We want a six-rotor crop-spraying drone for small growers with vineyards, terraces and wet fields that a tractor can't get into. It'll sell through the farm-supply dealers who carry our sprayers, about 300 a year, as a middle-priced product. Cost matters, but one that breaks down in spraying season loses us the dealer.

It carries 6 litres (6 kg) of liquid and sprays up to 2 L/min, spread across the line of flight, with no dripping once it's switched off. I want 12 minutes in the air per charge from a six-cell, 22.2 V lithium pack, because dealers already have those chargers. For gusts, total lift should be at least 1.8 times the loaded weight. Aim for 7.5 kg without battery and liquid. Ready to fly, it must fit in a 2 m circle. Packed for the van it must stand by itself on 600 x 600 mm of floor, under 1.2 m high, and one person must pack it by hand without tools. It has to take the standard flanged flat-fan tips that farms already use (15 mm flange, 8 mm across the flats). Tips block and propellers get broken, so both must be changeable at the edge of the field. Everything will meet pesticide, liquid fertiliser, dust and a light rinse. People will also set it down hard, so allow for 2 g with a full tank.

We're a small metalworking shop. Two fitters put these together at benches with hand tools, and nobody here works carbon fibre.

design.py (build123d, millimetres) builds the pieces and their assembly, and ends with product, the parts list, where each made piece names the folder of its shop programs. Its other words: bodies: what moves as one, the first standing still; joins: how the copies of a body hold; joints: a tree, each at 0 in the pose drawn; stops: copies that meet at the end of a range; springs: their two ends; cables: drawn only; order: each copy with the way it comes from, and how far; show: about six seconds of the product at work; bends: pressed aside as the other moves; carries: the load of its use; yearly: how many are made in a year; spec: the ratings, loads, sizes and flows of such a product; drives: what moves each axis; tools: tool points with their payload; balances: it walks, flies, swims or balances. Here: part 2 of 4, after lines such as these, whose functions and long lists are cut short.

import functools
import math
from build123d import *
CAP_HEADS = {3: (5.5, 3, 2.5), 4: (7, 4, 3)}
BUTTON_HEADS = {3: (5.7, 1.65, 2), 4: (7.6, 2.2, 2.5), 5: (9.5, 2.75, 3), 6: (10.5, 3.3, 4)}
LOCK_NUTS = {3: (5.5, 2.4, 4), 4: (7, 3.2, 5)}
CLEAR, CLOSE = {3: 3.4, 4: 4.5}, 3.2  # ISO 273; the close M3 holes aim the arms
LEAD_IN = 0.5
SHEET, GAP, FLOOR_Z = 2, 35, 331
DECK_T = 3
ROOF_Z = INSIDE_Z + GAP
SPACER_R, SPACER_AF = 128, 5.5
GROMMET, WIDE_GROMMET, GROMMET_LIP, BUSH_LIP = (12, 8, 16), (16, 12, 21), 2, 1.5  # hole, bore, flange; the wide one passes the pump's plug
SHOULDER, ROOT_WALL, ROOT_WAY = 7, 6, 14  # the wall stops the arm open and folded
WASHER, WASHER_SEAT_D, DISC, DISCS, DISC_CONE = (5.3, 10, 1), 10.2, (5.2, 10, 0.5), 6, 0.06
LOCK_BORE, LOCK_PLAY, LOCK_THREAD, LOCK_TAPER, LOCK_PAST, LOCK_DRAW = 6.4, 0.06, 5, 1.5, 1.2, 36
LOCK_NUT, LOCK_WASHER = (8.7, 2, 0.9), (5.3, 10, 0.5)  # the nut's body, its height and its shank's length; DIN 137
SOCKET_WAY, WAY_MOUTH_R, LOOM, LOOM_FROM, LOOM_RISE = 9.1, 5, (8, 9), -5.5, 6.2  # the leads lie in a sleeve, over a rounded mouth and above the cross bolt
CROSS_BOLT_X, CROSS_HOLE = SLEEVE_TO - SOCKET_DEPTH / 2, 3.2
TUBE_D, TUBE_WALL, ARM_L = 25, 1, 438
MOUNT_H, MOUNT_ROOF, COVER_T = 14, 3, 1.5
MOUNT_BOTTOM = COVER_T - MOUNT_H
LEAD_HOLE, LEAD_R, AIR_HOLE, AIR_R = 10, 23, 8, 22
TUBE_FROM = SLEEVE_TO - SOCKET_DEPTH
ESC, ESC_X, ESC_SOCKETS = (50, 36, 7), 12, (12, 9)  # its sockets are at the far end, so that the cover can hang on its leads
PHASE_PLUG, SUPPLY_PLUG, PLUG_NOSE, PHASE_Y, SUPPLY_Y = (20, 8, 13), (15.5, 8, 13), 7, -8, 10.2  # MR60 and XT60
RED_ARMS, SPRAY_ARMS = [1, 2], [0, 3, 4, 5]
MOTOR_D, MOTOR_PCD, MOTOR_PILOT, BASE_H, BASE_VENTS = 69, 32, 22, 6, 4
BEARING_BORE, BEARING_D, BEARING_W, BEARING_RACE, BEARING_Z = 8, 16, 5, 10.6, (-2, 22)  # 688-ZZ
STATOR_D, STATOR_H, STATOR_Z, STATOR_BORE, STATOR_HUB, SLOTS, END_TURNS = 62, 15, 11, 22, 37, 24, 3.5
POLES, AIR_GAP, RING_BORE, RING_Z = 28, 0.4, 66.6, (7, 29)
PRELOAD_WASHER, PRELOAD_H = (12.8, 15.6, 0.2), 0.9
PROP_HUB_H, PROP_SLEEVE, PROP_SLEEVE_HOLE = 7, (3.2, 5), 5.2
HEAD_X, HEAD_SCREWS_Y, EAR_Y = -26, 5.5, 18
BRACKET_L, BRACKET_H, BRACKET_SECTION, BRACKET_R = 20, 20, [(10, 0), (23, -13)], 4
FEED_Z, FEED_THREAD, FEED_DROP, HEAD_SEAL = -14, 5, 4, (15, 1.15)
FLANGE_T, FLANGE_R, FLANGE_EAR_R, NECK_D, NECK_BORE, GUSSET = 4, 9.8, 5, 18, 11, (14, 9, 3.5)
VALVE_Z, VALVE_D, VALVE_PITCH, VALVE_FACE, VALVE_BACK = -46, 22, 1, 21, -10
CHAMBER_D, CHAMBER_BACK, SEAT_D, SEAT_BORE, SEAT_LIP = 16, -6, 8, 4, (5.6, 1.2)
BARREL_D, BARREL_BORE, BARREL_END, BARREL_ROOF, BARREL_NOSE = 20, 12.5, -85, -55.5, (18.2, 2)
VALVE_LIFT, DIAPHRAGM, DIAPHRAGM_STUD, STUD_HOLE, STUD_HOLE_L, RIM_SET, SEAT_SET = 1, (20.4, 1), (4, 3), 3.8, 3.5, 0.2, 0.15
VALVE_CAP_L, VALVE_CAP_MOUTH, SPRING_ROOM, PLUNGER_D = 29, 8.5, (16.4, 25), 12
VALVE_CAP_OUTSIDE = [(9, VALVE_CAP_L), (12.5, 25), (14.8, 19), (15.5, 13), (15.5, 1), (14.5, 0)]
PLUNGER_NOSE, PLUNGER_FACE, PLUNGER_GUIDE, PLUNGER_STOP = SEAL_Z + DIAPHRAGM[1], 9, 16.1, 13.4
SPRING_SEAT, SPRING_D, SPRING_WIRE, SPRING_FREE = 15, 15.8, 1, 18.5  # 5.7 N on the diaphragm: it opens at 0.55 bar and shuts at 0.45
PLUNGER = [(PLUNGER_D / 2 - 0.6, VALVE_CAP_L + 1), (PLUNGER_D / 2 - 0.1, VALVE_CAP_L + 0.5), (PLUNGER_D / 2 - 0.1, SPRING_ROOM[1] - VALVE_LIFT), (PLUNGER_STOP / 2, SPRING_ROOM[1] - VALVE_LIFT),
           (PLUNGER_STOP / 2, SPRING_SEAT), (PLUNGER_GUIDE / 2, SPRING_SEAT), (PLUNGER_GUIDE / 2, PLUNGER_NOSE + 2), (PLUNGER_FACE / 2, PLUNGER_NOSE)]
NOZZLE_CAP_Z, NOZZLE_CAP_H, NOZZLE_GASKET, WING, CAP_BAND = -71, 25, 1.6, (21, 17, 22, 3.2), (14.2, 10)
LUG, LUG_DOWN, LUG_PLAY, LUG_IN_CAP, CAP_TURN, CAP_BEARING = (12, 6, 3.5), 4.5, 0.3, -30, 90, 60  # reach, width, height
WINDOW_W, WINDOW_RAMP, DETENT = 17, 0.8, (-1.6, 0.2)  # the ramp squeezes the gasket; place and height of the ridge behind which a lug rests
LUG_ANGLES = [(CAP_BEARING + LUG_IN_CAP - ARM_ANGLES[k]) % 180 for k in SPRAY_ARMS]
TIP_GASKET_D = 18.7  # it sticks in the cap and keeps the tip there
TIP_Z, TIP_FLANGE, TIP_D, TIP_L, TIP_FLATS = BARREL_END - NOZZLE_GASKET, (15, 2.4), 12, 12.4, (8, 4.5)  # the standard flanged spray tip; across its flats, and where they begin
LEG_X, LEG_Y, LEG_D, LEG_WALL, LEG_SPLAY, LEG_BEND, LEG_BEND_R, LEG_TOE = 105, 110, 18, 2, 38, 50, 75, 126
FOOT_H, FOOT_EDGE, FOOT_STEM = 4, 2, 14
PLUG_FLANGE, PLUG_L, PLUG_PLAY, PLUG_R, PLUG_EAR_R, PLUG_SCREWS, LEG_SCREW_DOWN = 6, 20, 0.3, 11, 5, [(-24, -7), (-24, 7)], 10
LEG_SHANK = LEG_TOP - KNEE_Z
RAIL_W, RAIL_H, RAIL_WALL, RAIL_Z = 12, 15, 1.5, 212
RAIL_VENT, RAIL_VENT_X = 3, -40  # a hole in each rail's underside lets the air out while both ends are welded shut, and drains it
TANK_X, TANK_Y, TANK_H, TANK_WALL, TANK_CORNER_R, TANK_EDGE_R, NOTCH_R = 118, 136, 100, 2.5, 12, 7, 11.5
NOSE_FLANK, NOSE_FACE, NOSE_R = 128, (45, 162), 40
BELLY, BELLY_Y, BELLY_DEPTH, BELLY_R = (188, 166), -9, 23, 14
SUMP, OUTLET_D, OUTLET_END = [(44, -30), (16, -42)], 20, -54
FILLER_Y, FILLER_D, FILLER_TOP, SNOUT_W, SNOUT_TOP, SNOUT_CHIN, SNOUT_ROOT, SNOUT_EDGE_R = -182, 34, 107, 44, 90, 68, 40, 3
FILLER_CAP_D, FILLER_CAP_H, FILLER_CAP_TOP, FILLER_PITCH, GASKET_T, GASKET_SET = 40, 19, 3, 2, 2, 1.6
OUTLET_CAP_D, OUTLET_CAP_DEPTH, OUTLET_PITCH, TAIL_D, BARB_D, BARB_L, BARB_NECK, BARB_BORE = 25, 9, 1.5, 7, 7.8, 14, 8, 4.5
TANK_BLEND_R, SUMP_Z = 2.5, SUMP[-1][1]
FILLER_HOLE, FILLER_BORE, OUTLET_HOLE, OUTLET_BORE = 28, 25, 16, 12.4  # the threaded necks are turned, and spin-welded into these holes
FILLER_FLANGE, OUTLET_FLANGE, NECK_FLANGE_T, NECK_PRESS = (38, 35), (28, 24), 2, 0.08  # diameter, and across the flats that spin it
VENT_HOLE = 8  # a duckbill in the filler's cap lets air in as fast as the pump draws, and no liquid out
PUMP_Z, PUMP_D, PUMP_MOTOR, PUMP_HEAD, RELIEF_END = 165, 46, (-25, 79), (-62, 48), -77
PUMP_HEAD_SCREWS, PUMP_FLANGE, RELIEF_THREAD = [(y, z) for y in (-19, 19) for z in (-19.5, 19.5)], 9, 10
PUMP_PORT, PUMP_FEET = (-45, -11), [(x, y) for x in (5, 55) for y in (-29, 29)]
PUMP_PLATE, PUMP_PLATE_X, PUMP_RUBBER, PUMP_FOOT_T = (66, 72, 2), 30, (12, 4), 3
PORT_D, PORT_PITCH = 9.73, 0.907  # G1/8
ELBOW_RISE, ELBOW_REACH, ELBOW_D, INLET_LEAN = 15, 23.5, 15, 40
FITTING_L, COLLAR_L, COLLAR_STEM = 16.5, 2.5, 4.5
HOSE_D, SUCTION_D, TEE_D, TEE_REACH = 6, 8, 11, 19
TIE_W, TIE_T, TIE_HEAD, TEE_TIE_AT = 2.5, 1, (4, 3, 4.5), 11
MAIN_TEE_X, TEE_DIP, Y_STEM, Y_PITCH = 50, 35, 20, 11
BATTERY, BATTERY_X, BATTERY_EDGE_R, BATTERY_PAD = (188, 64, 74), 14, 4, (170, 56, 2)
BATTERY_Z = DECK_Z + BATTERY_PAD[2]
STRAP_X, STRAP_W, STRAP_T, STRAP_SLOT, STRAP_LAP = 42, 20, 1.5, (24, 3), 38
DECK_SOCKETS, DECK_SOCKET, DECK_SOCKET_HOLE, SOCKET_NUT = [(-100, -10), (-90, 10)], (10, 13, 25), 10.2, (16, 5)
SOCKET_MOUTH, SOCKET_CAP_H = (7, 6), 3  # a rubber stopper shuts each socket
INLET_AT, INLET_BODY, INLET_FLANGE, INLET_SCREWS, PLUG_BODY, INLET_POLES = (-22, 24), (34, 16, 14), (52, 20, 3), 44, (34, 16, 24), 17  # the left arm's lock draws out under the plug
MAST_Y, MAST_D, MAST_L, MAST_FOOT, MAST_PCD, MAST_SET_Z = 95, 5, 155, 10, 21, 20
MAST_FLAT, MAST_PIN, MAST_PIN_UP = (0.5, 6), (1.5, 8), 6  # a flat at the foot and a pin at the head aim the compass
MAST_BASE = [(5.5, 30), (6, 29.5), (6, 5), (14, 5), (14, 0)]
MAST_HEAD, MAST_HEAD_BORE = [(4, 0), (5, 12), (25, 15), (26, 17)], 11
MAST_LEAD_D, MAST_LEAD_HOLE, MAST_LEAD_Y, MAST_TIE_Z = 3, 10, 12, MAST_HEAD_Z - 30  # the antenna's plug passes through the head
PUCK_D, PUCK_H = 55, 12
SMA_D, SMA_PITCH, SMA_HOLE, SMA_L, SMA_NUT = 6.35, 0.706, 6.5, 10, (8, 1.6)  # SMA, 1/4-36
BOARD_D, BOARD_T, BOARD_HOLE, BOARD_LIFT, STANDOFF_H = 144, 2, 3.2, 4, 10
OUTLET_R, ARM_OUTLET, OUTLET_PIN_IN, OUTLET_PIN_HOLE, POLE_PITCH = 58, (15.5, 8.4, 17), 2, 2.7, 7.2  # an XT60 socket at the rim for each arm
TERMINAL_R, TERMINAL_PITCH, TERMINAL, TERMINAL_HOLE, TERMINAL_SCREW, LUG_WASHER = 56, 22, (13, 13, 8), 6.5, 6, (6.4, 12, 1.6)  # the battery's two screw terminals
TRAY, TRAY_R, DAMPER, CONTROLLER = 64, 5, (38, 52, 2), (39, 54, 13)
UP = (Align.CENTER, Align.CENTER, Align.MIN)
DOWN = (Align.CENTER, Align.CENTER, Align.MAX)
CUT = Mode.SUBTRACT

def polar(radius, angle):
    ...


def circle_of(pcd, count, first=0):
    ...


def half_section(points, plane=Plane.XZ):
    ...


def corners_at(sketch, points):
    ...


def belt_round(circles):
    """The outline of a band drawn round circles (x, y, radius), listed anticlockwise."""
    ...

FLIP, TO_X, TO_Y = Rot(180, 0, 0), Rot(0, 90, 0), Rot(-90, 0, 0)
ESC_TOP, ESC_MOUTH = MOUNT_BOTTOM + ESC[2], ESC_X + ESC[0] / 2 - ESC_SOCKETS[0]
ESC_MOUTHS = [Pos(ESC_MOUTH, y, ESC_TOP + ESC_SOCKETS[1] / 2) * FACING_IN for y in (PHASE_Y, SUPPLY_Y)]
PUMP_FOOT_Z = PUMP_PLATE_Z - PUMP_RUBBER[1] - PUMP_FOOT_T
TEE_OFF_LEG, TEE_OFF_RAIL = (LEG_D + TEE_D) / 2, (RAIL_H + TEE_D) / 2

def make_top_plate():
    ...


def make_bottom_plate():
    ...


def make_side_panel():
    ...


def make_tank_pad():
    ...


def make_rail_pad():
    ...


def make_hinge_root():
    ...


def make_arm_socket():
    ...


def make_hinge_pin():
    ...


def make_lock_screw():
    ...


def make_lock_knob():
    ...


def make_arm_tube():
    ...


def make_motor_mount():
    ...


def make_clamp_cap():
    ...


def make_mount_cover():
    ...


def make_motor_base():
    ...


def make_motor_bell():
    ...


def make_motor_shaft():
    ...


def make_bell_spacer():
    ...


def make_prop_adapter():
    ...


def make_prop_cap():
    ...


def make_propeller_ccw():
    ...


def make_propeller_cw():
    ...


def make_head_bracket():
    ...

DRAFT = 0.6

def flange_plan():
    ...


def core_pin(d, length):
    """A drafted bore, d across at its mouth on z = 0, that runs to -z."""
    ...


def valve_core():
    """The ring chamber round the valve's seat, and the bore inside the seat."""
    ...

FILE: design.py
def inlet_core():
    with BuildPart() as core:
        with Locations((0, 0, -BRACKET_H)):
            add(core_pin(NECK_BORE, -BRACKET_H - VALVE_Z - NECK_BORE / 2))
    return core.part


def outlet_core():
    with BuildPart() as core:
        with Locations(Pos(0, 0, BARREL_END) * FLIP):
            add(core_pin(BARREL_BORE, BARREL_ROOF - BARREL_END))
        with BuildSketch(Plane.XY.offset(BARREL_ROOF)):
            with Locations((CHAMBER_BACK / 3, 0)):
                SlotOverall(SEAT_D - 0.5, SEAT_BORE - 0.5)
        extrude(amount=VALVE_Z - BARREL_ROOF, taper=DRAFT)
    return core.part


def lug_plan(play=0):
    with BuildSketch() as plan:
        Circle(LUG[0] + play)
        Rectangle(4 * LUG[0], LUG[1] + 2 * play, mode=Mode.INTERSECT)
    return plan.sketch


LUG_TOP = NOZZLE_CAP_Z - LUG_DOWN


def lugged_body(lug_angle):
    reach, depth, thick = GUSSET
    lean = math.tan(math.radians(DRAFT))
    seat, rim = -BRACKET_H - FLANGE_T, EAR_Y + 2 * FLANGE_EAR_R
    with BuildPart() as body:
        extrude(Plane.XY.offset(-BRACKET_H) * flange_plan(), -2 * FLANGE_T)
        with BuildSketch(Plane.YZ):
            Polygon((0, seat - EAR_Y * lean), (rim, seat + (rim - EAR_Y) * lean), (rim, 0), (-rim, 0), (-rim, seat + (rim - EAR_Y) * lean), align=None)
        extrude(amount=BRACKET_L, both=True, mode=Mode.INTERSECT)
        for side in (-1, 1):
            with BuildSketch(Plane((0, 0, seat + 1), (1, 0, 0), (0, -1, 0))):
                Rectangle(thick, 2 * depth, align=(Align.CENTER, Align.MAX))
            with BuildSketch(Plane((0, side * reach, seat + 1), (1, 0, 0), (0, -1, 0))):
                Rectangle(thick - 1, 1.5, align=(Align.CENTER, Align.MAX))
            loft()
        revolve(half_section([(0, seat + 1), (NECK_D / 2, seat + 1), (NECK_D / 2, VALVE_Z + 2), (BARREL_D / 2, VALVE_Z - 2), (BARREL_D / 2, BARREL_END + BARREL_NOSE[1]),
                              (BARREL_NOSE[0] / 2, BARREL_END + 1), (BARREL_NOSE[0] / 2, BARREL_END), (0, BARREL_END)]), Axis.Z)
        valve = [(VALVE_BACK - 0.1, 0), (VALVE_BACK, 7), (VALVE_BACK + 3.5, VALVE_D / 2), (VALVE_FACE, VALVE_D / 2), (VALVE_FACE, 0)]
        revolve(half_section([(x, VALVE_Z + r) for x, r in valve]), Axis((0, 0, VALVE_Z), (1, 0, 0)))
        extrude(Pos(0, 0, LUG_TOP) * Rot(0, 0, lug_angle) * lug_plan(), -LUG[2])
        for core in (valve_core(), inlet_core(), outlet_core()):
            add(core, mode=CUT)
        with GridLocations(0, 2 * EAR_Y, 1, 2):
            Hole(CLEAR[3] / 2)
    return body.part


def make_nozzle_body():
    return lugged_body(LUG_ANGLES[0])


def make_left_nozzle_body():
    return lugged_body(LUG_ANGLES[2])


def make_right_nozzle_body():
    return lugged_body(LUG_ANGLES[3])


RELIEF_OVER, VALVE_CAP_RELIEF, FILLER_RELIEF, OUTLET_RELIEF = 0.4, 2, 4, 3  # where the caps' threads run out
VALVE_CAP_INSIDE = [(VALVE_D / 2, 0), (VALVE_D / 2, VALVE_CAP_MOUTH), (SPRING_ROOM[0] / 2, VALVE_CAP_MOUTH), (SPRING_ROOM[0] / 2, SPRING_ROOM[1]), (PLUNGER_D / 2, SPRING_ROOM[1]), (PLUNGER_D / 2, VALVE_CAP_L)]


def make_valve_cap():
    with BuildPart() as cap:
        revolve(half_section([*VALVE_CAP_OUTSIDE, *VALVE_CAP_INSIDE]), Axis.Z)
        with Locations((0, 0, VALVE_CAP_MOUTH)):
            Cylinder((VALVE_D + RELIEF_OVER) / 2, VALVE_CAP_RELIEF, align=DOWN, mode=CUT)
    return cap.part


def make_valve_plunger():
    with BuildPart() as plunger:
        revolve(half_section([(0, PLUNGER[0][1]), *PLUNGER, (0, PLUNGER_NOSE)]), Axis.Z)
        with Locations((0, 0, PLUNGER_NOSE)):
            Cylinder(STUD_HOLE / 2, STUD_HOLE_L, align=UP, mode=CUT)
    return plunger.part


def make_valve_spring():
    return ring(SPRING_D - 2 * SPRING_WIRE, SPRING_D, SPRING_ROOM[1] - SPRING_SEAT)


def make_valve_seal():
    (d, thick), (stud, length) = DIAPHRAGM, DIAPHRAGM_STUD
    with BuildPart() as diaphragm:
        revolve(half_section([(0, 0), (d / 2, 0), (d / 2, thick), (stud / 2, thick), (stud / 2, thick + length - LEAD_IN), (stud / 2 - LEAD_IN, thick + length), (0, thick + length)]), Axis.Z)
    return diaphragm.part


TIP_SEAT = TIP_Z - NOZZLE_CAP_Z
TIP_SLOT = TIP_SEAT - TIP_FLATS[1] - 0.3
NOZZLE_CAP_INSIDE = [(BARREL_D / 2 + 0.8, 0), (BARREL_D / 2 + 0.3, -LEAD_IN), (BARREL_D / 2 + 0.15, TIP_SEAT + 2.5), (BARREL_NOSE[0] / 2 + 0.15, TIP_SEAT + 1.5), (BARREL_NOSE[0] / 2 + 0.1, TIP_SEAT),
                     (TIP_FLANGE[0] / 2 + 0.15, TIP_SEAT), (TIP_FLANGE[0] / 2 + 0.1, TIP_SEAT - TIP_FLANGE[1]), (TIP_D / 2 + 0.25, TIP_SEAT - TIP_FLANGE[1]), (TIP_D / 2 + 0.2, TIP_SLOT)]
WINDOW_FLOOR = -LUG_DOWN - LUG[2] - 0.5


def nozzle_cap_core():
    """The bore, the two ways by which the lugs enter, and the slot for the tip's flats."""
    with BuildPart() as core:
        revolve(half_section([(0, 0), *NOZZLE_CAP_INSIDE, (0, TIP_SLOT)]), Axis.Z)
        extrude(Rot(0, 0, LUG_IN_CAP + CAP_TURN) * lug_plan(LUG_PLAY + 0.1), WINDOW_FLOOR, taper=DRAFT)
        with BuildSketch(Plane.XY.offset(TIP_SLOT)):
            Circle(TIP_D / 2 + 0.2)
            Rectangle(2 * TIP_D, TIP_FLATS[0] + 0.25, rotation=-CAP_BEARING, mode=Mode.INTERSECT)
        extrude(amount=-NOZZLE_CAP_H - TIP_SLOT, taper=DRAFT)
    return core.part


def cap_window(reach):
    """A lug runs up the window's roof and over the ridge, and stops at its end."""
    (ridge, high), half = DETENT, WINDOW_W / 2
    with BuildPart() as window:
        with BuildSketch(Plane.YZ):
            Polygon((-half, WINDOW_FLOOR), (half, WINDOW_FLOOR), (half, WINDOW_RAMP - LUG_DOWN), (ridge, -LUG_DOWN - high), (ridge - 0.6, -LUG_DOWN), (-half, -LUG_DOWN), align=None)
        extrude(amount=reach)
    return window.part


def make_nozzle_cap():
    (top, bottom, height, thick), (band, deep) = WING, CAP_BAND
    with BuildPart() as cap:
        revolve(half_section([(0, 0), (band, 0), (band - 0.2, -deep), (band - 1.2, -deep - 0.6), (12.5, TIP_SEAT - 1), (9, -NOZZLE_CAP_H), (0, -NOZZLE_CAP_H)]), Axis.Z)
        with BuildSketch():
            SlotOverall(2 * top, thick, rotation=90)
        with BuildSketch(Plane.XY.offset(-height)):
            SlotOverall(2 * bottom, thick - 0.8, rotation=90)
        loft()
        add(nozzle_cap_core(), mode=CUT)
        with PolarLocations(0, 2):
            add(cap_window(top), mode=CUT)
    return cap.part


# ---- Landing gear
def make_leg():
    with BuildPart() as leg:
        with BuildLine(Plane.XZ):
            shank = Line((0, 0), (0, -LEG_SHANK))
            knee = CenterArc((LEG_BEND_R, -LEG_SHANK), LEG_BEND_R, 180, LEG_BEND)
            Line(knee @ 1, knee @ 1 + (knee % 1) * LEG_TOE)
        with BuildSketch():
            Circle(LEG_D / 2)
            Circle(LEG_D / 2 - LEG_WALL, mode=CUT)
        sweep()
        with Locations(Pos(0, 0, -LEG_SCREW_DOWN) * TO_X):
            Cylinder(CLEAR[4] / 2, LEG_D, align=UP, mode=CUT)
    return leg.part


RAIL_SHORT = math.sqrt(LEG_D**2 - RAIL_W**2) / 2 + 0.3  # from the leg's axis to the tips of the coped end


def rail(span):
    with BuildPart() as tube:
        with BuildSketch(Plane.YZ):
            Rectangle(RAIL_W, RAIL_H)
            Rectangle(RAIL_W - 2 * RAIL_WALL, RAIL_H - 2 * RAIL_WALL, mode=CUT)
        extrude(amount=span / 2 - RAIL_SHORT, both=True)
        with GridLocations(span, 0, 2, 1):
            Hole(LEG_D / 2)
        with Locations((RAIL_VENT_X, 0)):
            Cylinder(RAIL_VENT / 2, RAIL_H, align=DOWN, mode=CUT)
    return tube.part


def make_side_rail():
    return rail(2 * LEG_Y)


def make_end_rail():
    return rail(2 * LEG_X)


def make_pump_plate():
    with BuildPart() as plate:
        with BuildSketch():
            with Locations((PUMP_PLATE_X, 0)):
                RectangleRounded(*PUMP_PLATE[:2], 5)
        extrude(amount=PUMP_PLATE[2])
        with Locations(*PUMP_FEET):
            Hole(CLEAR[4] / 2)
    return plate.part


PLUG_D, PLUG_LEAD_IN = LEG_D - 2 * LEG_WALL - PLUG_PLAY, 0.8


def plug_flange():
    return belt_round([(0, 0, PLUG_R), *((x, y, PLUG_EAR_R) for x, y in PLUG_SCREWS[::-1])])


def make_leg_plug():
    with BuildPart() as plug:
        extrude(plug_flange(), PLUG_FLANGE)
        Cylinder(PLUG_D / 2, PLUG_L, align=DOWN)
        chamfer(plug.edges().group_by(Axis.Z)[0], PLUG_LEAD_IN)
        with Locations(*PLUG_SCREWS, Pos(0, 0, -LEG_SCREW_DOWN) * TO_X):
            Hole(4 / 2)
    return plug.part


# ---- Tank
@functools.cache
def tank_body(inset):
    """The tank's outside (0), or the room in it (its wall)."""
    y, notch_x, notch_y = TANK_Y - inset, LEG_X - NOTCH_R, LEG_Y - NOTCH_R
    with BuildPart() as box:
        with BuildSketch(Plane.XY.offset(inset)) as plan:
            right = [(notch_x, -TANK_Y), (notch_x, -notch_y), (TANK_X, -notch_y), (TANK_X, notch_y), (notch_x, notch_y), (notch_x, NOSE_FLANK), NOSE_FACE]
            Polygon(*right, *((-px, py) for px, py in right[::-1]), align=None)
            for corners, radius in (((1, 4), NOTCH_R), ((0, 2, 3, 5), TANK_CORNER_R), ((6,), NOSE_R)):
                fillet(corners_at(plan, [(side * right[k][0], right[k][1]) for k in corners for side in (-1, 1)]), radius)
            if inset:
                offset(amount=-inset)
        extrude(amount=TANK_H - 2 * inset)
        fillet(box.edges().group_by(Axis.Z)[0] + box.edges().group_by(Axis.Z)[-1], TANK_EDGE_R - inset)
    half, nose = SNOUT_W / 2, FILLER_Y - SNOUT_W / 2
    slope = math.atan2(SNOUT_CHIN - SNOUT_ROOT, -TANK_Y - nose)
    with BuildPart() as snout:
        with BuildSketch(Plane.XY.offset(SNOUT_TOP - inset)):
            with Locations((0, FILLER_Y + half)):
                SlotCenterToCenter(SNOUT_W, SNOUT_W - 2 * inset, rotation=90)
        extrude(amount=-SNOUT_TOP)
        split(bisect_by=Plane((0, nose, SNOUT_CHIN + inset / math.cos(slope)), z_dir=(0, math.sin(slope), math.cos(slope))))
        fillet(snout.edges().filter_by(lambda e: e.bounding_box().size.Y > 1), max(SNOUT_EDGE_R - inset, SNOUT_EDGE_R / 2))
    with BuildPart() as belly:
        with Locations((0, BELLY_Y, TANK_EDGE_R)):
            Box(BELLY[0] - 2 * inset, BELLY[1] - 2 * inset, TANK_EDGE_R + BELLY_DEPTH - inset, align=DOWN)
        fillet(belly.edges() - belly.edges().group_by(Axis.Z)[-1], BELLY_R - inset)
    with BuildPart() as sump:
        with BuildSketch(Plane.XZ) as section:
            Polygon((0, 10), (SUMP[0][0] + 24, 10), *SUMP, (0, SUMP_Z), align=None)
            fillet(corners_at(section, SUMP[:1]), 15)
            fillet(corners_at(section, SUMP[1:]), 6)
            mirror(about=Plane.YZ)
            if inset:
                offset(amount=-inset)
            split(bisect_by=Plane.YZ)
        revolve(axis=Axis.Z)
    with BuildPart() as body:
        for part in (box, snout, belly, sump):
            add(part.part)
        fillet(body.edges().filter_by_position(Axis.Y, -y - 0.01, -y + 0.01).filter_by_position(Axis.X, -half - 0.01, half + 0.01).filter_by_position(Axis.Z, SNOUT_ROOT - 5, SNOUT_TOP), TANK_BLEND_R + inset)
        fillet(body.faces().filter_by(Plane.XY).filter_by_position(Axis.Z, inset - 0.01, inset + 0.01)[0].inner_wires()[0].edges(), TANK_BLEND_R + inset)
    return body.part


TANK_HOLES = [(Pos(0, FILLER_Y, SNOUT_TOP), FILLER_HOLE), (Pos(0, 0, SUMP_Z) * FLIP, OUTLET_HOLE)]


def make_tank():
    with BuildPart() as tank:
        add(tank_body(0))
        add(tank_body(TANK_WALL), mode=CUT)
        for place, d in TANK_HOLES:
            with Locations(place):
                Hole(d / 2, 2 * TANK_WALL)
    return tank.part


def neck_profile(d, flange, hole, height):
    """From the mouth, over the flange that is welded, to the pilot that melts into the tank's hole; z from the tank's skin."""
    pilot = (hole + NECK_PRESS) / 2
    return [(d / 2 - 0.8, height), (d / 2, height - 0.8), (d / 2, NECK_FLANGE_T), (flange / 2, NECK_FLANGE_T), (flange / 2, 0), (pilot, 0), (pilot, 0.5 - TANK_WALL), (pilot - 0.4, 0.1 - TANK_WALL)]


FILLER_NECK, OUTLET_NECK = neck_profile(FILLER_D, FILLER_FLANGE[0], FILLER_HOLE, FILLER_TOP - SNOUT_TOP), neck_profile(OUTLET_D, OUTLET_FLANGE[0], OUTLET_HOLE, SUMP_Z - OUTLET_END)
FILLER_NECK_RELIEF, OUTLET_NECK_RELIEF = (31.2, 3), (18, 2.5)


def neck(profile, bore, flats, relief):
    with BuildPart() as part:
        revolve(half_section([(bore / 2, profile[0][1]), *profile, (bore / 2, profile[-1][1])]), Axis.Z)
        with Locations((0, 0, NECK_FLANGE_T)):
            add(ring(relief[0], flats, relief[1]), mode=CUT)
        Box(2 * flats, flats, 2 * flats, mode=Mode.INTERSECT)
    return part.part

def make_filler_neck():
    return neck(FILLER_NECK, FILLER_BORE, FILLER_FLANGE[1], FILLER_NECK_RELIEF)


def make_outlet_neck():
    return neck(OUTLET_NECK, OUTLET_BORE, OUTLET_FLANGE[1], OUTLET_NECK_RELIEF)


FILLER_CAP = [(FILLER_CAP_D / 2 - 2.5, FILLER_CAP_TOP), (FILLER_CAP_D / 2, FILLER_CAP_TOP - 2.5), (FILLER_CAP_D / 2, FILLER_CAP_TOP - FILLER_CAP_H)]


def make_filler_cap():
    with BuildPart() as cap:
        revolve(half_section([(0, FILLER_CAP_TOP), *FILLER_CAP, (FILLER_D / 2, FILLER_CAP[-1][1]), (FILLER_D / 2, 0), (0, 0)]), Axis.Z)
        Cylinder((FILLER_D + RELIEF_OVER) / 2, FILLER_RELIEF, align=DOWN, mode=CUT)
        Hole(VENT_HOLE / 2)
    return cap.part


OUTLET_CAP = [(BARB_D / 2 - 1, -4 - BARB_L), (BARB_D / 2, -5 - BARB_NECK), (BARB_D / 2, -4), (OUTLET_CAP_D / 2 - 2, -4), (OUTLET_CAP_D / 2, -2), (OUTLET_CAP_D / 2, OUTLET_CAP_DEPTH)]


def make_outlet_cap():
    with BuildPart() as cap:
        revolve(half_section([(BARB_BORE / 2, OUTLET_CAP[0][1]), *OUTLET_CAP, (OUTLET_D / 2, OUTLET_CAP_DEPTH), (OUTLET_D / 2, 0), (BARB_BORE / 2, 0)]), Axis.Z)
        Cylinder((OUTLET_D + RELIEF_OVER) / 2, OUTLET_RELIEF, align=UP, mode=CUT)
        with Locations((0, 0, OUTLET_CAP[2][1])):
            add(ring(TAIL_D, BARB_D + 1, -BARB_NECK), mode=CUT)
    return cap.part


FILLER_GASKET = (FILLER_BORE - 1, FILLER_D + RELIEF_OVER + 0.4)


def make_filler_gasket():
    return ring(*FILLER_GASKET, GASKET_T)


# ---- Mast
MAST_BORE = MAST_D + 0.1


def make_mast_base():
    with BuildPart() as base:
        revolve(half_section([(0, MAST_BASE[0][1]), *MAST_BASE, (0, 0)]), Axis.Z)
        with Locations((0, 0, MAST_BASE[0][1])):
            CounterSinkHole(MAST_BORE / 2, MAST_BORE / 2 + LEAD_IN, MAST_BASE[0][1] - MAST_FOOT, 90)
        with Locations(*circle_of(MAST_PCD, 3, 90)):
            Hole(3 / 2)
        with Locations(Pos(0, 0, MAST_SET_Z) * TO_X):
            Cylinder(3 / 2, MAST_PCD, align=UP, mode=CUT)
    return base.part


def make_mast():
    with BuildPart() as rod:
        Cylinder(MAST_D / 2, MAST_L, align=UP)
        with Locations((MAST_D / 2 - MAST_FLAT[0], 0, MAST_SET_Z - MAST_FOOT)):
            Box(MAST_D, MAST_D, MAST_FLAT[1], align=(Align.MIN, Align.CENTER, Align.CENTER), mode=CUT)
        with Locations(Pos(0, 0, MAST_L - MAST_HEAD_BORE + MAST_PIN_UP) * TO_X):
            Hole(MAST_PIN[0] / 2)
    return rod.part


def make_mast_head():
    with BuildPart() as head:
        revolve(half_section([(0, 0), *MAST_HEAD, (0, MAST_HEAD[-1][1])]), Axis.Z)
        with Locations(FLIP):
            CounterSinkHole(MAST_BORE / 2, MAST_BORE / 2 + LEAD_IN, MAST_HEAD_BORE, 90)
        with Locations(Pos(0, 0, MAST_PIN_UP) * TO_X):
            Hole(MAST_PIN[0] / 2)
        with Locations((0, MAST_LEAD_Y)):
            Hole(MAST_LEAD_HOLE / 2)
    return head.part


# ---- Standard parts
def ring(bore, outside, height):
    with BuildPart() as part:
        with BuildSketch():
            Circle(outside / 2)
            Circle(bore / 2, mode=CUT)
        extrude(amount=height)
    return part.part


def screw(d, length, heads=CAP_HEADS):
    across, height, key = heads[d]
    crown = [(across / 2, height - 0.3), (across / 2 - 0.3, height)] if heads is CAP_HEADS else [(across / 2, 0.15 * height), (0.42 * across, 0.6 * height), (0.26 * across, height)]
    with BuildPart() as part:
        revolve(half_section([(0, -length), (d / 2 - 0.35, -length), (d / 2, 0.35 - length), (d / 2, 0), (across / 2, 0), *crown, (0, height)]), Axis.Z)
        with BuildSketch(Plane.XY.offset(height)):
            RegularPolygon(key / 2, 6, major_radius=False)
        extrude(amount=-0.55 * height, mode=CUT)
    return part.part


def button_screw(d, length):
    return screw(d, length, BUTTON_HEADS)


def set_screw(d, length):
    with BuildPart() as part:
        Cylinder(d / 2, length, align=DOWN)
        with BuildSketch():
            RegularPolygon(d / 4, 6, major_radius=False)
        extrude(amount=-d / 2, mode=CUT)
    return part.part


def hexagon(across, height, bore):
    with BuildPart() as part:
        with BuildSketch():
            RegularPolygon(across / 2, 6, major_radius=False)
            Circle(bore / 2, mode=CUT)
        extrude(amount=height)
    return part.part


def hexagon_standoff(length):
    with BuildPart() as part:
        Cylinder(0.59 * SPACER_AF, length, align=UP)
        chamfer(part.edges().filter_by(GeomType.CIRCLE), 0.08 * SPACER_AF)
        add(hexagon(SPACER_AF, length, 3), rotation=(0, 0, 30), mode=Mode.INTERSECT)
    return part.part


def lock_nut(d):
    across, steel, height = LOCK_NUTS[d]
    with BuildPart() as nut:
        add(hexagon(across, steel, d))
        add(ring(d, across - 0.4, height))
    return nut.part


def o_ring(bore, cord):
    with BuildPart() as part:
        Torus((bore + cord) / 2, cord / 2)
    return part.part


def make_lock_nut():
    body, height, shank = LOCK_NUT
    with BuildPart() as nut:
        add(ring(LOCK_THREAD, body, height))
        add(ring(LOCK_THREAD, LOCK_BORE, -shank))
    return nut.part


DISC_STACK = DISCS * DISC[2] + DISC_CONE


def make_disc_stack():
    """The nested discs as one, at their working height."""
    with BuildPart() as stack:
        revolve(half_section([(DISC[1] / 2, 0), (DISC[1] / 2, DISC_STACK - DISC_CONE), (DISC[0] / 2, DISC_STACK), (DISC[0] / 2, DISC_CONE)]), Axis.Z)
    return stack.part


def make_preload_washer():
    bore, outside, thick = PRELOAD_WASHER
    wave = (PRELOAD_H - thick) / 2
    rims = (Edge.make_spline([(*polar(d / 2, a), wave + polar(wave, 3 * a)[0]) for a in range(0, 360, 10)], periodic=True) for d in (bore, outside))
    with BuildPart() as washer:
        extrude(Face.make_surface_from_curves(*rims), amount=thick, dir=(0, 0, 1))
    return washer.part


BLIND_RIVET_D = 3.2  # body diameter
BLIND_RIVET_GRIP = MOUNT_H - TUBE_D / 2 + TUBE_WALL + 0.1  # the mount's roof and the tube's curved wall
BLIND_RIVET_HEAD = 6.7  # head diameter
BLIND_RIVET_RIM = 0.45  # thickness of the head's rim, over the sheet
BLIND_RIVET_CROWN = 1.3  # height of the head over the sheet
BLIND_RIVET_SINK = 0.0  # depth of the 120 degree countersink, 0 for a dome head
BLIND_RIVET_BULB = 4.6  # diameter of the set blind end
BLIND_RIVET_MANDREL = 2  # mandrel diameter


def make_blind_rivet_body():
    bore, back = BLIND_RIVET_MANDREL / 2, -BLIND_RIVET_GRIP
    with BuildPart() as body:
        with BuildSketch(Plane.XZ):
            with BuildLine():
                Polyline((BLIND_RIVET_HEAD / 2, BLIND_RIVET_RIM), (BLIND_RIVET_HEAD / 2, 0), (BLIND_RIVET_D / 2, -BLIND_RIVET_SINK), (BLIND_RIVET_D / 2, back))
                Spline((BLIND_RIVET_D / 2, back), (BLIND_RIVET_BULB / 2, back - 0.4 * BLIND_RIVET_D), (0.54 * BLIND_RIVET_D, back - BLIND_RIVET_D), tangents=((1, 0), (-0.2, -1)))  # swollen by the mandrel
                Polyline((0.54 * BLIND_RIVET_D, back - BLIND_RIVET_D), (bore, back - BLIND_RIVET_D), (bore, BLIND_RIVET_CROWN))
                ThreePointArc((bore, BLIND_RIVET_CROWN), (0.32 * BLIND_RIVET_HEAD, BLIND_RIVET_RIM + 0.72 * (BLIND_RIVET_CROWN - BLIND_RIVET_RIM)), (BLIND_RIVET_HEAD / 2, BLIND_RIVET_RIM))
            make_face()
        revolve(axis=Axis.Z)
    return body.part


def make_blind_rivet_mandrel():
    top, tail = 0.3 * BLIND_RIVET_CROWN, -BLIND_RIVET_GRIP - BLIND_RIVET_D
    with BuildPart() as mandrel:
        with Locations((0, 0, (top + tail) / 2)):
            Cylinder(BLIND_RIVET_MANDREL / 2, top - tail)  # broken off inside the head
        with Locations((0, 0, tail - 0.2 * BLIND_RIVET_D)):
            Cylinder(0.46 * BLIND_RIVET_D, 0.4 * BLIND_RIVET_D)
        fillet(mandrel.edges().group_by(Axis.Z)[0], 0.25 * BLIND_RIVET_D)
    return mandrel.part


def spring_pin(d, length):
    with BuildPart() as pin:
        Cylinder(d / 2, length)
        chamfer(pin.edges().filter_by(GeomType.CIRCLE), d / 10)
        Hole(0.3 * d)
        Box(d / 8, d, length, align=(Align.CENTER, Align.MAX, Align.CENTER), mode=CUT)
    return pin.part


LOOM_STATIONS = [(LOOM_FROM, 0), (TUBE_FROM, 0), (CROSS_BOLT_X, LOOM_RISE), (CROSS_BOLT_X + 12, LOOM_RISE)]


def make_loom_sleeve():
    with BuildPart() as sleeve:
        with BuildLine(Plane.XZ):
            Line(*LOOM_STATIONS[:2])
            Spline(*LOOM_STATIONS[1:3], tangents=((1, 0), (1, 0)))
            Line(*LOOM_STATIONS[2:])
        with BuildSketch(Plane.YZ.offset(LOOM_FROM)):
            Circle(LOOM[1] / 2)
            Circle(LOOM[0] / 2, mode=CUT)
        sweep()
    return sleeve.part


def grommet(size, wall):
    """The wall's outer face lies on z = 0."""
    hole, bore, flange = size
    with BuildPart() as part:
        with Locations((0, 0, GROMMET_LIP / 2), (0, 0, -wall - GROMMET_LIP / 2)):
            Cylinder(flange / 2, GROMMET_LIP)
        fillet(part.edges(), 0.4 * GROMMET_LIP)
        Cylinder(hole / 2, wall, align=DOWN)
        Hole(bore / 2)
        fillet(part.edges().filter_by(GeomType.CIRCLE).filter_by(lambda e: abs(e.radius - bore / 2) < 0.01), 0.2 * GROMMET_LIP)
    return part.part


def cable_bush(hole, length, barbed):
    r = hole / 2
    barb = [(r + 0.6, -length), (r - 0.4, -length - 1), (r - 1, -length - 1)] if barbed else [(r - 1, -length)]
    with BuildPart() as bush:
        revolve(half_section([(r - 1, BUSH_LIP), (r + 1.5, BUSH_LIP), (r + 1.5, 0), (r, 0), (r, -length), *barb]), Axis.Z)
    return bush.part


def make_foot():
    with BuildPart() as foot:
        Cylinder(LEG_D / 2, FOOT_H, align=DOWN)
        fillet(foot.edges().group_by(Axis.Z)[0], FOOT_EDGE)
        add(ring(LEG_D / 2, LEG_D - 2 * LEG_WALL + 0.6, FOOT_STEM))
    return foot.part


def cable_tie(circles, head):
    """A tie drawn round circles (x, y, radius), with its ratchet head at that place."""
    with BuildPart() as tie:
        extrude(belt_round([(x, y, r + TIE_T) for x, y, r in circles]), TIE_W / 2, both=True)
        with Locations(head):
            Box(*TIE_HEAD, align=(Align.CENTER, Align.MIN, Align.CENTER))
        extrude(belt_round(circles), TIE_HEAD[2], both=True, mode=CUT)
    return tie.part


def make_arm_tie():
    return cable_tie([(0, 0, TUBE_D / 2), ((TUBE_D + HOSE_D) / 2, 0, HOSE_D / 2 + 0.2)], Pos(0, TUBE_D / 2))


def make_leg_tie():
    return cable_tie([(0, 0, TEE_D / 2), (0, -TEE_OFF_LEG, LEG_D / 2)], Pos(0, TEE_D / 2))


def make_hose_tie():
    return cable_tie([(0, 0, LEG_D / 2), ((LEG_D + HOSE_D) / 2, 0, HOSE_D / 2 + 0.2)], Pos((LEG_D + HOSE_D) / 2 + HOSE_D / 2 + 0.2, 0) * Rot(0, 0, -90))


def make_mast_tie():
    return cable_tie([(0, 0, MAST_D / 2), (0, (MAST_D + MAST_LEAD_D) / 2, MAST_LEAD_D / 2 + 0.2)], Pos(MAST_D / 2, 0) * Rot(0, 0, -90))


def rail_corners(*order):
    return [(sx * RAIL_H / 2, sy * RAIL_W / 2, 0.05) for sx, sy in order]


def make_rail_tie():
    under = (RAIL_H + HOSE_D) / 2
    return cable_tie([*rail_corners((1, 1), (-1, 1), (-1, -1), (1, -1)), (under, 0, HOSE_D / 2 + 0.2)], Pos(under + HOSE_D / 2 + 0.2, 0) * Rot(0, 0, -90))


def make_tee_tie():
    return cable_tie([*rail_corners((1, 1), (-1, 1), (-1, -1), (1, -1)), (TEE_OFF_RAIL, 0, TEE_D / 2)], Pos(0, RAIL_W / 2))


def make_tee():
    with BuildPart() as tee:
        legs = (Rot(0, 0, 0), FLIP, TO_X)
        with Locations(*legs):
            Cylinder(TEE_D / 2, TEE_REACH - COLLAR_L, align=UP)
            Cylinder(TEE_D / 2 - 1, TEE_REACH, align=UP)
        with Locations(*legs):
            Cylinder(HOSE_D / 2 - 1, TEE_REACH, align=UP, mode=CUT)
        with Locations(*(leg * Pos(0, 0, TEE_REACH) for leg in legs)):
            Cylinder(HOSE_D / 2 + 0.1, 13, align=DOWN, mode=CUT)
    return tee.part


def make_y_piece():
    top = Y_STEM - COLLAR_L
    with BuildPart() as fork:
        Cylinder(TEE_D / 2, Y_STEM, align=DOWN)
        with BuildSketch():
            SlotCenterToCenter(Y_PITCH, TEE_D)
        extrude(amount=top)
        Cylinder(HOSE_D / 2 + 0.1, Y_STEM, align=DOWN, mode=CUT)
        with Locations((0, 0, 1.5)):
            Box(Y_PITCH, 4, 3, align=UP, mode=CUT)
            Cylinder(2, 3, align=DOWN, mode=CUT)
        with Locations(*((x, 0, top) for x in (-Y_PITCH / 2, Y_PITCH / 2))):
            Cylinder(HOSE_D / 2 + 0.1, top - 2, align=DOWN, mode=CUT)
            Cylinder(HOSE_D / 2 + 1, COLLAR_STEM, align=DOWN, mode=CUT)
    return fork.part


def make_inlet_fitting():
    with BuildPart() as fitting:
        add(hexagon(12, 4, 2.5))
        add(ring(2.5, 11.8, FITTING_L))
        add(ring(2.5, HOSE_D + 4, FITTING_L + COLLAR_L))
        add(ring(2.5, FEED_THREAD, -4))
        with Locations((0, 0, 2)):
            Cylinder(HOSE_D / 2 + 0.1, 2 * FITTING_L, align=UP, mode=CUT)
    return fitting.part


def make_elbow(tube):
    with BuildPart() as elbow:
        add(hexagon(13, 5, 1))
        add(ring(1, PORT_D, -6))
        with Locations((0, 0, 5)):
            Cylinder(ELBOW_D / 2 - 0.5, ELBOW_RISE - 5, align=UP)
        with Locations(Pos(-ELBOW_D / 2, 0, ELBOW_RISE) * TO_X):
            Cylinder(ELBOW_D / 2, ELBOW_D / 2 + ELBOW_REACH - COLLAR_L, align=UP)
        fillet(elbow.faces().sort_by(Axis.X)[0].edges(), 3)
        with Locations((0, 0, ELBOW_RISE)):
            Cylinder(2.8, 2 * ELBOW_RISE, align=DOWN, mode=CUT)
        with Locations(Pos(-2.8, 0, ELBOW_RISE) * TO_X):
            Cylinder(tube / 2 + 0.1, 2 * ELBOW_REACH, align=UP, mode=CUT)
        with Locations(Pos(ELBOW_REACH - COLLAR_L, 0, ELBOW_RISE) * TO_X):
            Cylinder(tube / 2 + 1, COLLAR_STEM, align=DOWN, mode=CUT)
    return elbow.part


def make_collar(tube):
    with BuildPart() as collar:
        add(ring(tube + 0.2, tube + 4, COLLAR_L))
        add(ring(tube + 0.2, tube + 2.05, -COLLAR_STEM))
    return collar.part


def make_tip():
    with BuildPart() as tip:
        revolve(half_section([(3, 0), (TIP_FLANGE[0] / 2, 0), (TIP_FLANGE[0] / 2, -TIP_FLANGE[1]), (TIP_D / 2, -TIP_FLANGE[1]), (TIP_D / 2, 1 - TIP_L), (TIP_D / 2 - 1, -TIP_L),
                              (0.5, -TIP_L), (0.5, 3 - TIP_L), (3, 5 - TIP_L)]), Axis.Z)
        extrude(half_section([(-1.2, -TIP_L - 0.1), (1.2, -TIP_L - 0.1), (0, 2.2 - TIP_L)], Plane.YZ), TIP_D, both=True, mode=CUT)
        with Locations(*((0, side * (TIP_FLATS[0] + TIP_D) / 2, -TIP_FLATS[1]) for side in (-1, 1))):  # the fan lies along the flats
            Box(TIP_D, TIP_D, TIP_L, align=DOWN, mode=CUT)
    return tip.part


def gasket_strainer(outside, basket, height):
    """A rubber washer with a slotted thimble standing on it."""
    with BuildPart() as strainer:
        add(ring(basket - 2, outside, GASKET_T))
        with Locations((0, 0, GASKET_T)):
            Cylinder(basket / 2, height, align=UP)
            Cylinder(basket / 2 - 1, height - 1, align=UP, mode=CUT)
        with Locations((0, 0, GASKET_T + 2)):
            for angle in (0, 60, 120):
                Box(outside, 1.5, height - 4, rotation=(0, 0, angle), align=UP, mode=CUT)
    return strainer.part


def make_breather():
    r, lip, bill = VENT_HOLE / 2 + 0.15, -FILLER_CAP_TOP - 0.2, 9
    with BuildPart() as valve:
        revolve(half_section([(0, 1), (5.5, 1), (6, 0.5), (6, 0), (r, 0), (r, lip), (r + 0.5, lip), (r - 0.4, lip - 1.5), (0, lip - 1.5)]), Axis.Z)
        with BuildSketch(Plane.XY.offset(lip - 1.5)):
            Circle(r - 0.4)
        with BuildSketch(Plane.XY.offset(lip - bill)):
            Ellipse(r - 0.4, 0.8)
        loft()
        with BuildSketch(Plane.XY.offset(1)):
            Circle(r - 1.1)
        with BuildSketch(Plane.XY.offset(lip - bill)):
            Ellipse(r - 1.1, 0.1)
        loft(mode=CUT)
    return valve.part


# ---- Bought units
def make_stator():
    tooth = (STATOR_D - STATOR_HUB) / 2
    with BuildPart() as stator:
        with BuildSketch():
            Circle(STATOR_D / 2)
            Circle(STATOR_D / 2 - 1.2, mode=CUT)
            with PolarLocations(STATOR_D / 2, SLOTS, 180 / SLOTS):
                Rectangle(4, 1.8, mode=CUT)
            Circle(STATOR_HUB / 2)
            with PolarLocations(STATOR_HUB / 2 + tooth / 2 - 0.6, SLOTS):
                Rectangle(tooth, 2.4)
            Circle(STATOR_BORE / 2 + 0.025, mode=CUT)
        extrude(amount=STATOR_H)
        with BuildSketch(Plane.XY.offset(-END_TURNS)):
            with PolarLocations(STATOR_HUB / 2 + tooth / 2 - 0.3, SLOTS):
                Trapezoid(6.8, tooth - 3, 83, rotation=90)
        extrude(amount=STATOR_H + 2 * END_TURNS)
    return stator.part


def make_magnet_ring():
    with BuildPart() as rotor:
        with Locations((0, 0, RING_Z[0])):
            add(ring(RING_BORE, MOTOR_D, RING_Z[1] - RING_Z[0]))
        with BuildSketch(Plane.XY.offset(STATOR_Z)):
            with PolarLocations(STATOR_D / 2 + AIR_GAP, POLES):
                Rectangle(2.2, 5.6, align=(Align.MIN, Align.CENTER))
        extrude(amount=STATOR_H)
    return rotor.part


def keyed(size, shrink=0):
    """A plug's outline; two cut corners let it in one way only."""
    with BuildSketch() as outline:
        Rectangle(size[0] - 2 * shrink, size[1] - 2 * shrink)
        chamfer(outline.vertices().group_by(Axis.X)[0], size[1] / 4 - shrink / 2)
    return outline.sketch


def keyed_plug(size):
    """It goes in along -z; its sprung contacts grip."""
    with BuildPart() as plug:
        extrude(keyed(size), size[2])
        extrude(keyed(size, 0.98), -PLUG_NOSE)
    return plug.part


def make_arm_outlet():
    with BuildPart() as outlet:
        Box(*ARM_OUTLET, align=DOWN)
        with Locations(*(Pos(side * POLE_PITCH / 2, 0, OUTLET_PIN_IN - ARM_OUTLET[2]) * TO_Y for side in (-1, 1))):
            Cylinder(OUTLET_PIN_HOLE / 2 - 0.1, ARM_OUTLET[1] / 2 + BOARD_T, align=DOWN)
        extrude(keyed(SUPPLY_PLUG, 1), -PLUG_NOSE - 0.5, mode=CUT)
    return outlet.part


def make_terminal():
    with BuildPart() as terminal:
        Box(*TERMINAL, align=DOWN)
        Cylinder(TERMINAL_HOLE / 2 - 0.1, TERMINAL[2] + BOARD_T, align=DOWN)
        Hole(TERMINAL_SCREW / 2, TERMINAL[2] - LEAD_IN)
    return terminal.part


RING_TERMINAL_BARE_HOLE = 6.4  # hole in the palm
RING_TERMINAL_BARE_B = 12  # palm width
RING_TERMINAL_BARE_T = 2.0  # palm thickness
RING_TERMINAL_BARE_L = 30  # length overall
RING_TERMINAL_BARE_TUBE = 7.5  # tube diameter
RING_TERMINAL_BARE_INNER = 5.5  # tube bore
RING_TERMINAL_BARE_BARREL = 11  # tube length for the crimp


def make_ring_terminal_bare_lug():
    end = RING_TERMINAL_BARE_L - RING_TERMINAL_BARE_B / 2
    with BuildPart() as lug:
        with BuildSketch():
            Circle(RING_TERMINAL_BARE_B / 2)
            with Locations((RING_TERMINAL_BARE_B / 4, 0)):
                Rectangle(RING_TERMINAL_BARE_B / 2 + 0.2, RING_TERMINAL_BARE_B)
            Circle(RING_TERMINAL_BARE_HOLE / 2, mode=Mode.SUBTRACT)
        extrude(amount=RING_TERMINAL_BARE_T)
        with BuildSketch(Plane.YZ.offset(RING_TERMINAL_BARE_B / 2)):  # the flat palm opens into the tube
            with Locations((0, RING_TERMINAL_BARE_T / 2)):
                RectangleRounded(RING_TERMINAL_BARE_B, RING_TERMINAL_BARE_T, 0.2 * RING_TERMINAL_BARE_T)
        with BuildSketch(Plane.YZ.offset(end - RING_TERMINAL_BARE_BARREL)):
            with Locations((0, RING_TERMINAL_BARE_TUBE / 2)):
                RectangleRounded(RING_TERMINAL_BARE_TUBE, RING_TERMINAL_BARE_TUBE, RING_TERMINAL_BARE_TUBE / 2 - 0.02)  # as good as round
        loft()
        with BuildSketch(Plane.YZ.offset(end - RING_TERMINAL_BARE_BARREL)):
            with Locations((0, RING_TERMINAL_BARE_TUBE / 2)):
                Circle(RING_TERMINAL_BARE_TUBE / 2)
        extrude(amount=RING_TERMINAL_BARE_BARREL)
        with BuildSketch(Plane.YZ.offset(end)):
            with Locations((0, RING_TERMINAL_BARE_TUBE / 2)):
                Circle(RING_TERMINAL_BARE_INNER / 2)
        extrude(amount=-RING_TERMINAL_BARE_BARREL, mode=Mode.SUBTRACT)
        with Locations((end - RING_TERMINAL_BARE_BARREL + 1.3, 0, RING_TERMINAL_BARE_TUBE)):
            Cylinder(0.8, RING_TERMINAL_BARE_TUBE, mode=Mode.SUBTRACT)  # to see that the wire is home
    return lug.part


def make_speed_controller():
    with BuildPart() as esc:
        with Locations((ESC_X, 0, MOUNT_BOTTOM)):
            Box(*ESC[:2], ESC[2] - 2, align=UP)
            with GridLocations(0, 4, 1, 9):
                Box(ESC[0], 1.5, ESC[2], align=UP)
        with Locations((ESC_MOUTH, 0, MOUNT_BOTTOM)):
            Box(ESC_SOCKETS[0], ESC[1], ESC[2] + ESC_SOCKETS[1], align=(Align.MIN, Align.CENTER, Align.MIN))
        for mouth, size in zip(ESC_MOUTHS, (PHASE_PLUG, SUPPLY_PLUG)):
            extrude(mouth * keyed(size, 1), -PLUG_NOSE - 0.5, mode=CUT)
    return esc.part


def case(size, edge):
    with BuildPart() as part:
        with BuildSketch():
            RectangleRounded(*size[:2], 2 * edge)
        extrude(amount=size[2])
        fillet(part.edges().group_by(Axis.Z)[-1], edge)
    return part.part


def make_flight_controller():
    with BuildPart() as controller:
        add(case(CONTROLLER, 1.5))
        with Locations((0, 0, 4)):
            with GridLocations(0, CONTROLLER[1], 1, 2):
                Box(CONTROLLER[0] - 10, 4, 6, align=UP, mode=CUT)
    return controller.part


def make_battery():
    with BuildPart() as battery:
        Box(*BATTERY, align=UP)
        fillet(battery.edges(), BATTERY_EDGE_R)
    return battery.part


def make_strap():
    height = BATTERY_Z + BATTERY[2] - ROOF_Z
    with BuildPart() as strap:
        for grow, mode in ((STRAP_T, Mode.ADD), (0, CUT)):
            with BuildSketch(Plane.YZ) as loop:
                with Locations((0, height / 2)):
                    Rectangle(BATTERY[1] + 2 * grow, height + 2 * grow)
                fillet(loop.vertices().group_by(Axis.Y)[-1], BATTERY_EDGE_R + grow)
                fillet(loop.vertices().group_by(Axis.Y)[0], 0.7 + grow)
            extrude(amount=STRAP_W / 2, both=True, mode=mode)
        with BuildSketch(Plane.XZ.offset(BATTERY[1] / 2 + STRAP_T)):  # the lapped end
            with Locations((0, height - BATTERY_EDGE_R)):
                Rectangle(STRAP_W, STRAP_LAP - STRAP_W / 2, align=(Align.CENTER, Align.MAX))
                with Locations((0, STRAP_W / 2 - STRAP_LAP)):
                    Circle(STRAP_W / 2)
        extrude(amount=STRAP_T)
    return strap.part


def make_deck_socket():
    (neck, d, height), (mouth, deep) = DECK_SOCKET, SOCKET_MOUTH
    with BuildPart() as socket:
        revolve(half_section([(0, -DECK_T - 6), (neck / 2, -DECK_T - 6), (neck / 2, 0), (d / 2, 0), (d / 2, height), (mouth / 2, height), (mouth / 2, height - deep), (2, height - deep), (2, 3), (0, 3)]), Axis.Z)
    return socket.part


def make_socket_cap():
    (mouth, deep), r = SOCKET_MOUTH, DECK_SOCKET[1] / 2
    with BuildPart() as cap:
        revolve(half_section([(0, SOCKET_CAP_H), (r - 1, SOCKET_CAP_H), (r, SOCKET_CAP_H - 1), (r, 0), (mouth / 2 + 0.15, 0), (mouth / 2 + 0.15, 1.5 - deep), (mouth / 2 - 0.5, 0.5 - deep), (0, 0.5 - deep)]), Axis.Z)
    return cap.part


def make_power_inlet():
    with BuildPart() as inlet:
        with BuildSketch():
            RectangleRounded(*INLET_FLANGE[:2], 4)
        extrude(amount=INLET_FLANGE[2])
        with BuildSketch():
            RectangleRounded(*INLET_BODY[:2], 2)
        extrude(amount=-INLET_BODY[2])
        with BuildSketch(Plane.XY.offset(INLET_FLANGE[2])):
            SlotOverall(PLUG_BODY[0] - 4, PLUG_BODY[1] - 3)
        extrude(amount=-10, mode=CUT)
        with GridLocations(INLET_SCREWS, 0, 2, 1):
            Hole(CLEAR[3] / 2)
    return inlet.part


def make_battery_plug():
    with BuildPart() as plug:
        add(case(PLUG_BODY, 1.5))
        with BuildSketch():
            SlotOverall(PLUG_BODY[0] - 3.96, PLUG_BODY[1] - 2.96)
        extrude(amount=-9.5)
    return plug.part


def make_antenna():
    with BuildPart() as puck:
        with BuildSketch(Plane.XZ):
            with BuildLine():
                Polyline((0, PUCK_H), (0, 0), (PUCK_D / 2, 0), (PUCK_D / 2, 3))
                Spline((PUCK_D / 2, 3), (0, PUCK_H), tangents=((-0.5, 1), (-1, 0)))
            make_face()
        revolve(axis=Axis.Z)
    return puck.part


def make_aerial_jack():
    with BuildPart() as jack:
        with BuildSketch():
            RegularPolygon(4, 6, major_radius=False)
        extrude(amount=2.5)
        Cylinder(2, 8, align=UP)
        Cylinder(SMA_D / 2, SMA_L, align=DOWN)
    return jack.part


def whip(length, root, tip, lean):
    with BuildPart() as aerial:
        Cylinder(root / 2, 12, align=DOWN)
        with Locations((0, 0, -12)):
            Sphere(root / 2 - 0.2)
        with Locations(Pos(0, 0, -12) * Rot(0, -lean, 0)):
            Cone(tip / 2, root / 2 - 0.5, length - 12, align=DOWN)
        fillet(aerial.edges().filter_by(GeomType.CIRCLE).sort_by(Axis.Z)[0], tip / 3)
        Cylinder(SMA_D / 2, 7, align=DOWN, mode=CUT)
    return aerial.part


def make_pump_motor():
    start, end = PUMP_MOTOR
    r, foot = PUMP_D / 2, PUMP_FOOT_Z - PUMP_Z
    with BuildPart() as motor:
        with Locations((PUMP_PLATE_X, 0, foot)):
            Box(*PUMP_PLATE[:2], PUMP_FOOT_T, align=UP)
            Box(PUMP_PLATE[0] - 6, r, foot, align=DOWN)
        revolve(half_section([(start, 0), (start, r), (end - 3, r), (end, r - 3), (end, 0)]), Axis.X)
        with BuildSketch(Plane.YZ.offset(start)):
            RectangleRounded(PUMP_HEAD[1], PUMP_HEAD[1], 5)
            with Locations(*PUMP_HEAD_SCREWS):
                Circle(3 / 2, mode=CUT)
        extrude(amount=PUMP_FLANGE)
        revolve(half_section([(start, 0), (start, 12), (start + 20, 12), (start + 20, 2.55), (start + 26, 2.55), (start + 26, 16), (end - 12, 16), (end - 12, 2.55), (end - 4, 2.55), (end - 4, 0)]), Axis.X, mode=CUT)
        with Locations(*PUMP_FEET):
            Hole(CLEAR[4] / 2)
    return motor.part


def make_pump_rotor():
    start, end = PUMP_MOTOR
    with BuildPart() as rotor:
        revolve(half_section([(start + 4, 0), (start + 4, 2.5), (start + 26.2, 2.5), (start + 26.2, 5), (start + 36, 15.5), (end - 30, 15.5), (end - 26, 7), (end - 12.2, 7), (end - 12.2, 2.5), (end - 5, 2.5), (end - 5, 0)]), Axis.X)
        with Locations(Pos(start + 6, 0, 1.5) * TO_X):
            Cylinder(9.5, 7, align=UP)  # the eccentric that works the diaphragm
    return rotor.part


def make_pump_head():
    start, size = PUMP_HEAD
    with BuildPart() as head:
        with BuildSketch(Plane.YZ.offset(start)):
            RectangleRounded(size, size, 5)
            with Locations(*PUMP_HEAD_SCREWS):
                Circle(CLEAR[3] / 2, mode=CUT)
        extrude(amount=PUMP_MOTOR[0] - start)
        with Locations(Pos(start, 0, 0) * TO_X):
            Cylinder(RELIEF_THREAD / 2, 8, align=UP, mode=CUT)
        with Locations(Pos(PUMP_PORT[0], 0, PUMP_PORT[1]) * TO_Y):
            Hole(3)
        with Locations(*(Pos(PUMP_PORT[0], side * size / 2, PUMP_PORT[1]) * Rot(-90 * side, 0, 0) for side in (-1, 1))):
            Cylinder(PORT_D / 2, 9, align=DOWN, mode=CUT)
        with Locations(Pos(PUMP_PORT[0], 0, 0) * TO_X):
            Cylinder(15, 8, mode=CUT)
    return head.part


def make_relief_valve():
    with BuildPart() as valve:
        with Locations(Pos(PUMP_HEAD[0], 0, 0) * Rot(0, -90, 0)):
            add(case((36, 28, PUMP_HEAD[0] - RELIEF_END), 2))
            Cylinder(RELIEF_THREAD / 2, 7, align=DOWN)
    return valve.part


if __name__ == "__main__":
    side_panel, root, socket, pin, lock, tube = make_side_panel(), make_hinge_root(), make_arm_socket(), make_hinge_pin(), make_lock_screw(), make_arm_tube()
    mount, clamp_cap, cover, esc = make_motor_mount(), make_clamp_cap(), make_mount_cover(), make_speed_controller()
    base, stator, magnets, bell, shaft, bell_spacer = make_motor_base(), make_stator(), make_magnet_ring(), make_motor_bell(), make_motor_shaft(), make_bell_spacer()
    inner_ring, outer_ring = ring(BEARING_BORE, BEARING_RACE, BEARING_W), ring(BEARING_RACE + 0.2, BEARING_D, BEARING_W)
    adapter, prop_cap, prop_cw, prop_ccw = make_prop_adapter(), make_prop_cap(), make_propeller_cw(), make_propeller_ccw()

    bracket, nozzle_body, valve_cap, plunger, spring, valve_seal = make_head_bracket(), make_nozzle_body(), make_valve_cap(), make_valve_plunger(), make_valve_spring(), make_valve_seal()
    nozzle_cap, tip, tip_strainer, fitting, head_seal = make_nozzle_cap(), make_tip(), gasket_strainer(TIP_GASKET_D, 10, 18), make_inlet_fitting(), o_ring(12, 1.5)
    leg, foot, leg_plug, side_rail, end_rail, rail_pad, tank_pad = make_leg(), make_foot(), make_leg_plug(), make_side_rail(), make_end_rail(), make_rail_pad(), make_tank_pad()
    y_piece, collar, arm_tie, leg_tie, rail_tie, tee_tie = make_y_piece(), make_collar(HOSE_D), make_arm_tie(), make_leg_tie(), make_rail_tie(), make_tee_tie()
    strap, deck_grommet, mount_grommet, jack, deck_socket = make_strap(), grommet(GROMMET, DECK_T), grommet(GROMMET, MOUNT_ROOF), make_aerial_jack(), make_deck_socket()
    m3x10, m3x12, m3x16, m3x45, m4x8, m4x16 = (screw(*size) for size in ((3, 10), (3, 12), (3, 16), (3, 45), (4, 8), (4, 16)))
    b3x6, b3x8, b3x10, b3x12, b3x20, b3x35 = (button_screw(3, length) for length in (6, 8, 10, 12, 20, 35))
    b4x8, b4x12, b5x6, b5x10, b6x10 = (button_screw(*size) for size in ((4, 8), (4, 12), (5, 6), (5, 10), (6, 10)))
    nut3, nut4, socket_nut, jack_nut = lock_nut(3), lock_nut(4), hexagon(*SOCKET_NUT, DECK_SOCKET[0]), hexagon(*SMA_NUT, SMA_D)
    washer3, washer5, washer6, wave_washer, rubber = ring(3.2, 7, 0.5), ring(*WASHER), ring(*LUG_WASHER), ring(*LOCK_WASHER), ring(4.3, *PUMP_RUBBER)
    spacer, standoff, board_spacer = hexagon_standoff(GAP), hexagon_standoff(STANDOFF_H), ring(3.2, 6, BOARD_LIFT)
    root_bush, lead_bush, loom = cable_bush(ROOT_WAY, ROOT_WALL, barbed=False), cable_bush(LEAD_HOLE, MOUNT_ROOF + BASE_H, barbed=True), make_loom_sleeve()
    discs, preload, rivet, mandrel, prop_sleeve = make_disc_stack(), make_preload_washer(), make_blind_rivet_body(), make_blind_rivet_mandrel(), ring(*PROP_SLEEVE, PROP_HUB_H)
    phase_plug, supply_plug, arm_outlet, terminal, cable_lug = keyed_plug(PHASE_PLUG), keyed_plug(SUPPLY_PLUG), make_arm_outlet(), make_terminal(), make_ring_terminal_bare_lug()
    hose_tie, socket_cap, lock_knob, clinch_nut = make_hose_tie(), make_socket_cap(), make_lock_knob(), make_lock_nut()
    dark_arms = [k for k in range(6) if k not in RED_ARMS]
    assembly = Compound(children=[
        Pos(0, 0, FLOOR_Z) * make_bottom_plate(),  # Bottom plate-1
        Pos(0, 0, ROOF_Z) * make_top_plate(),  # Top plate-1
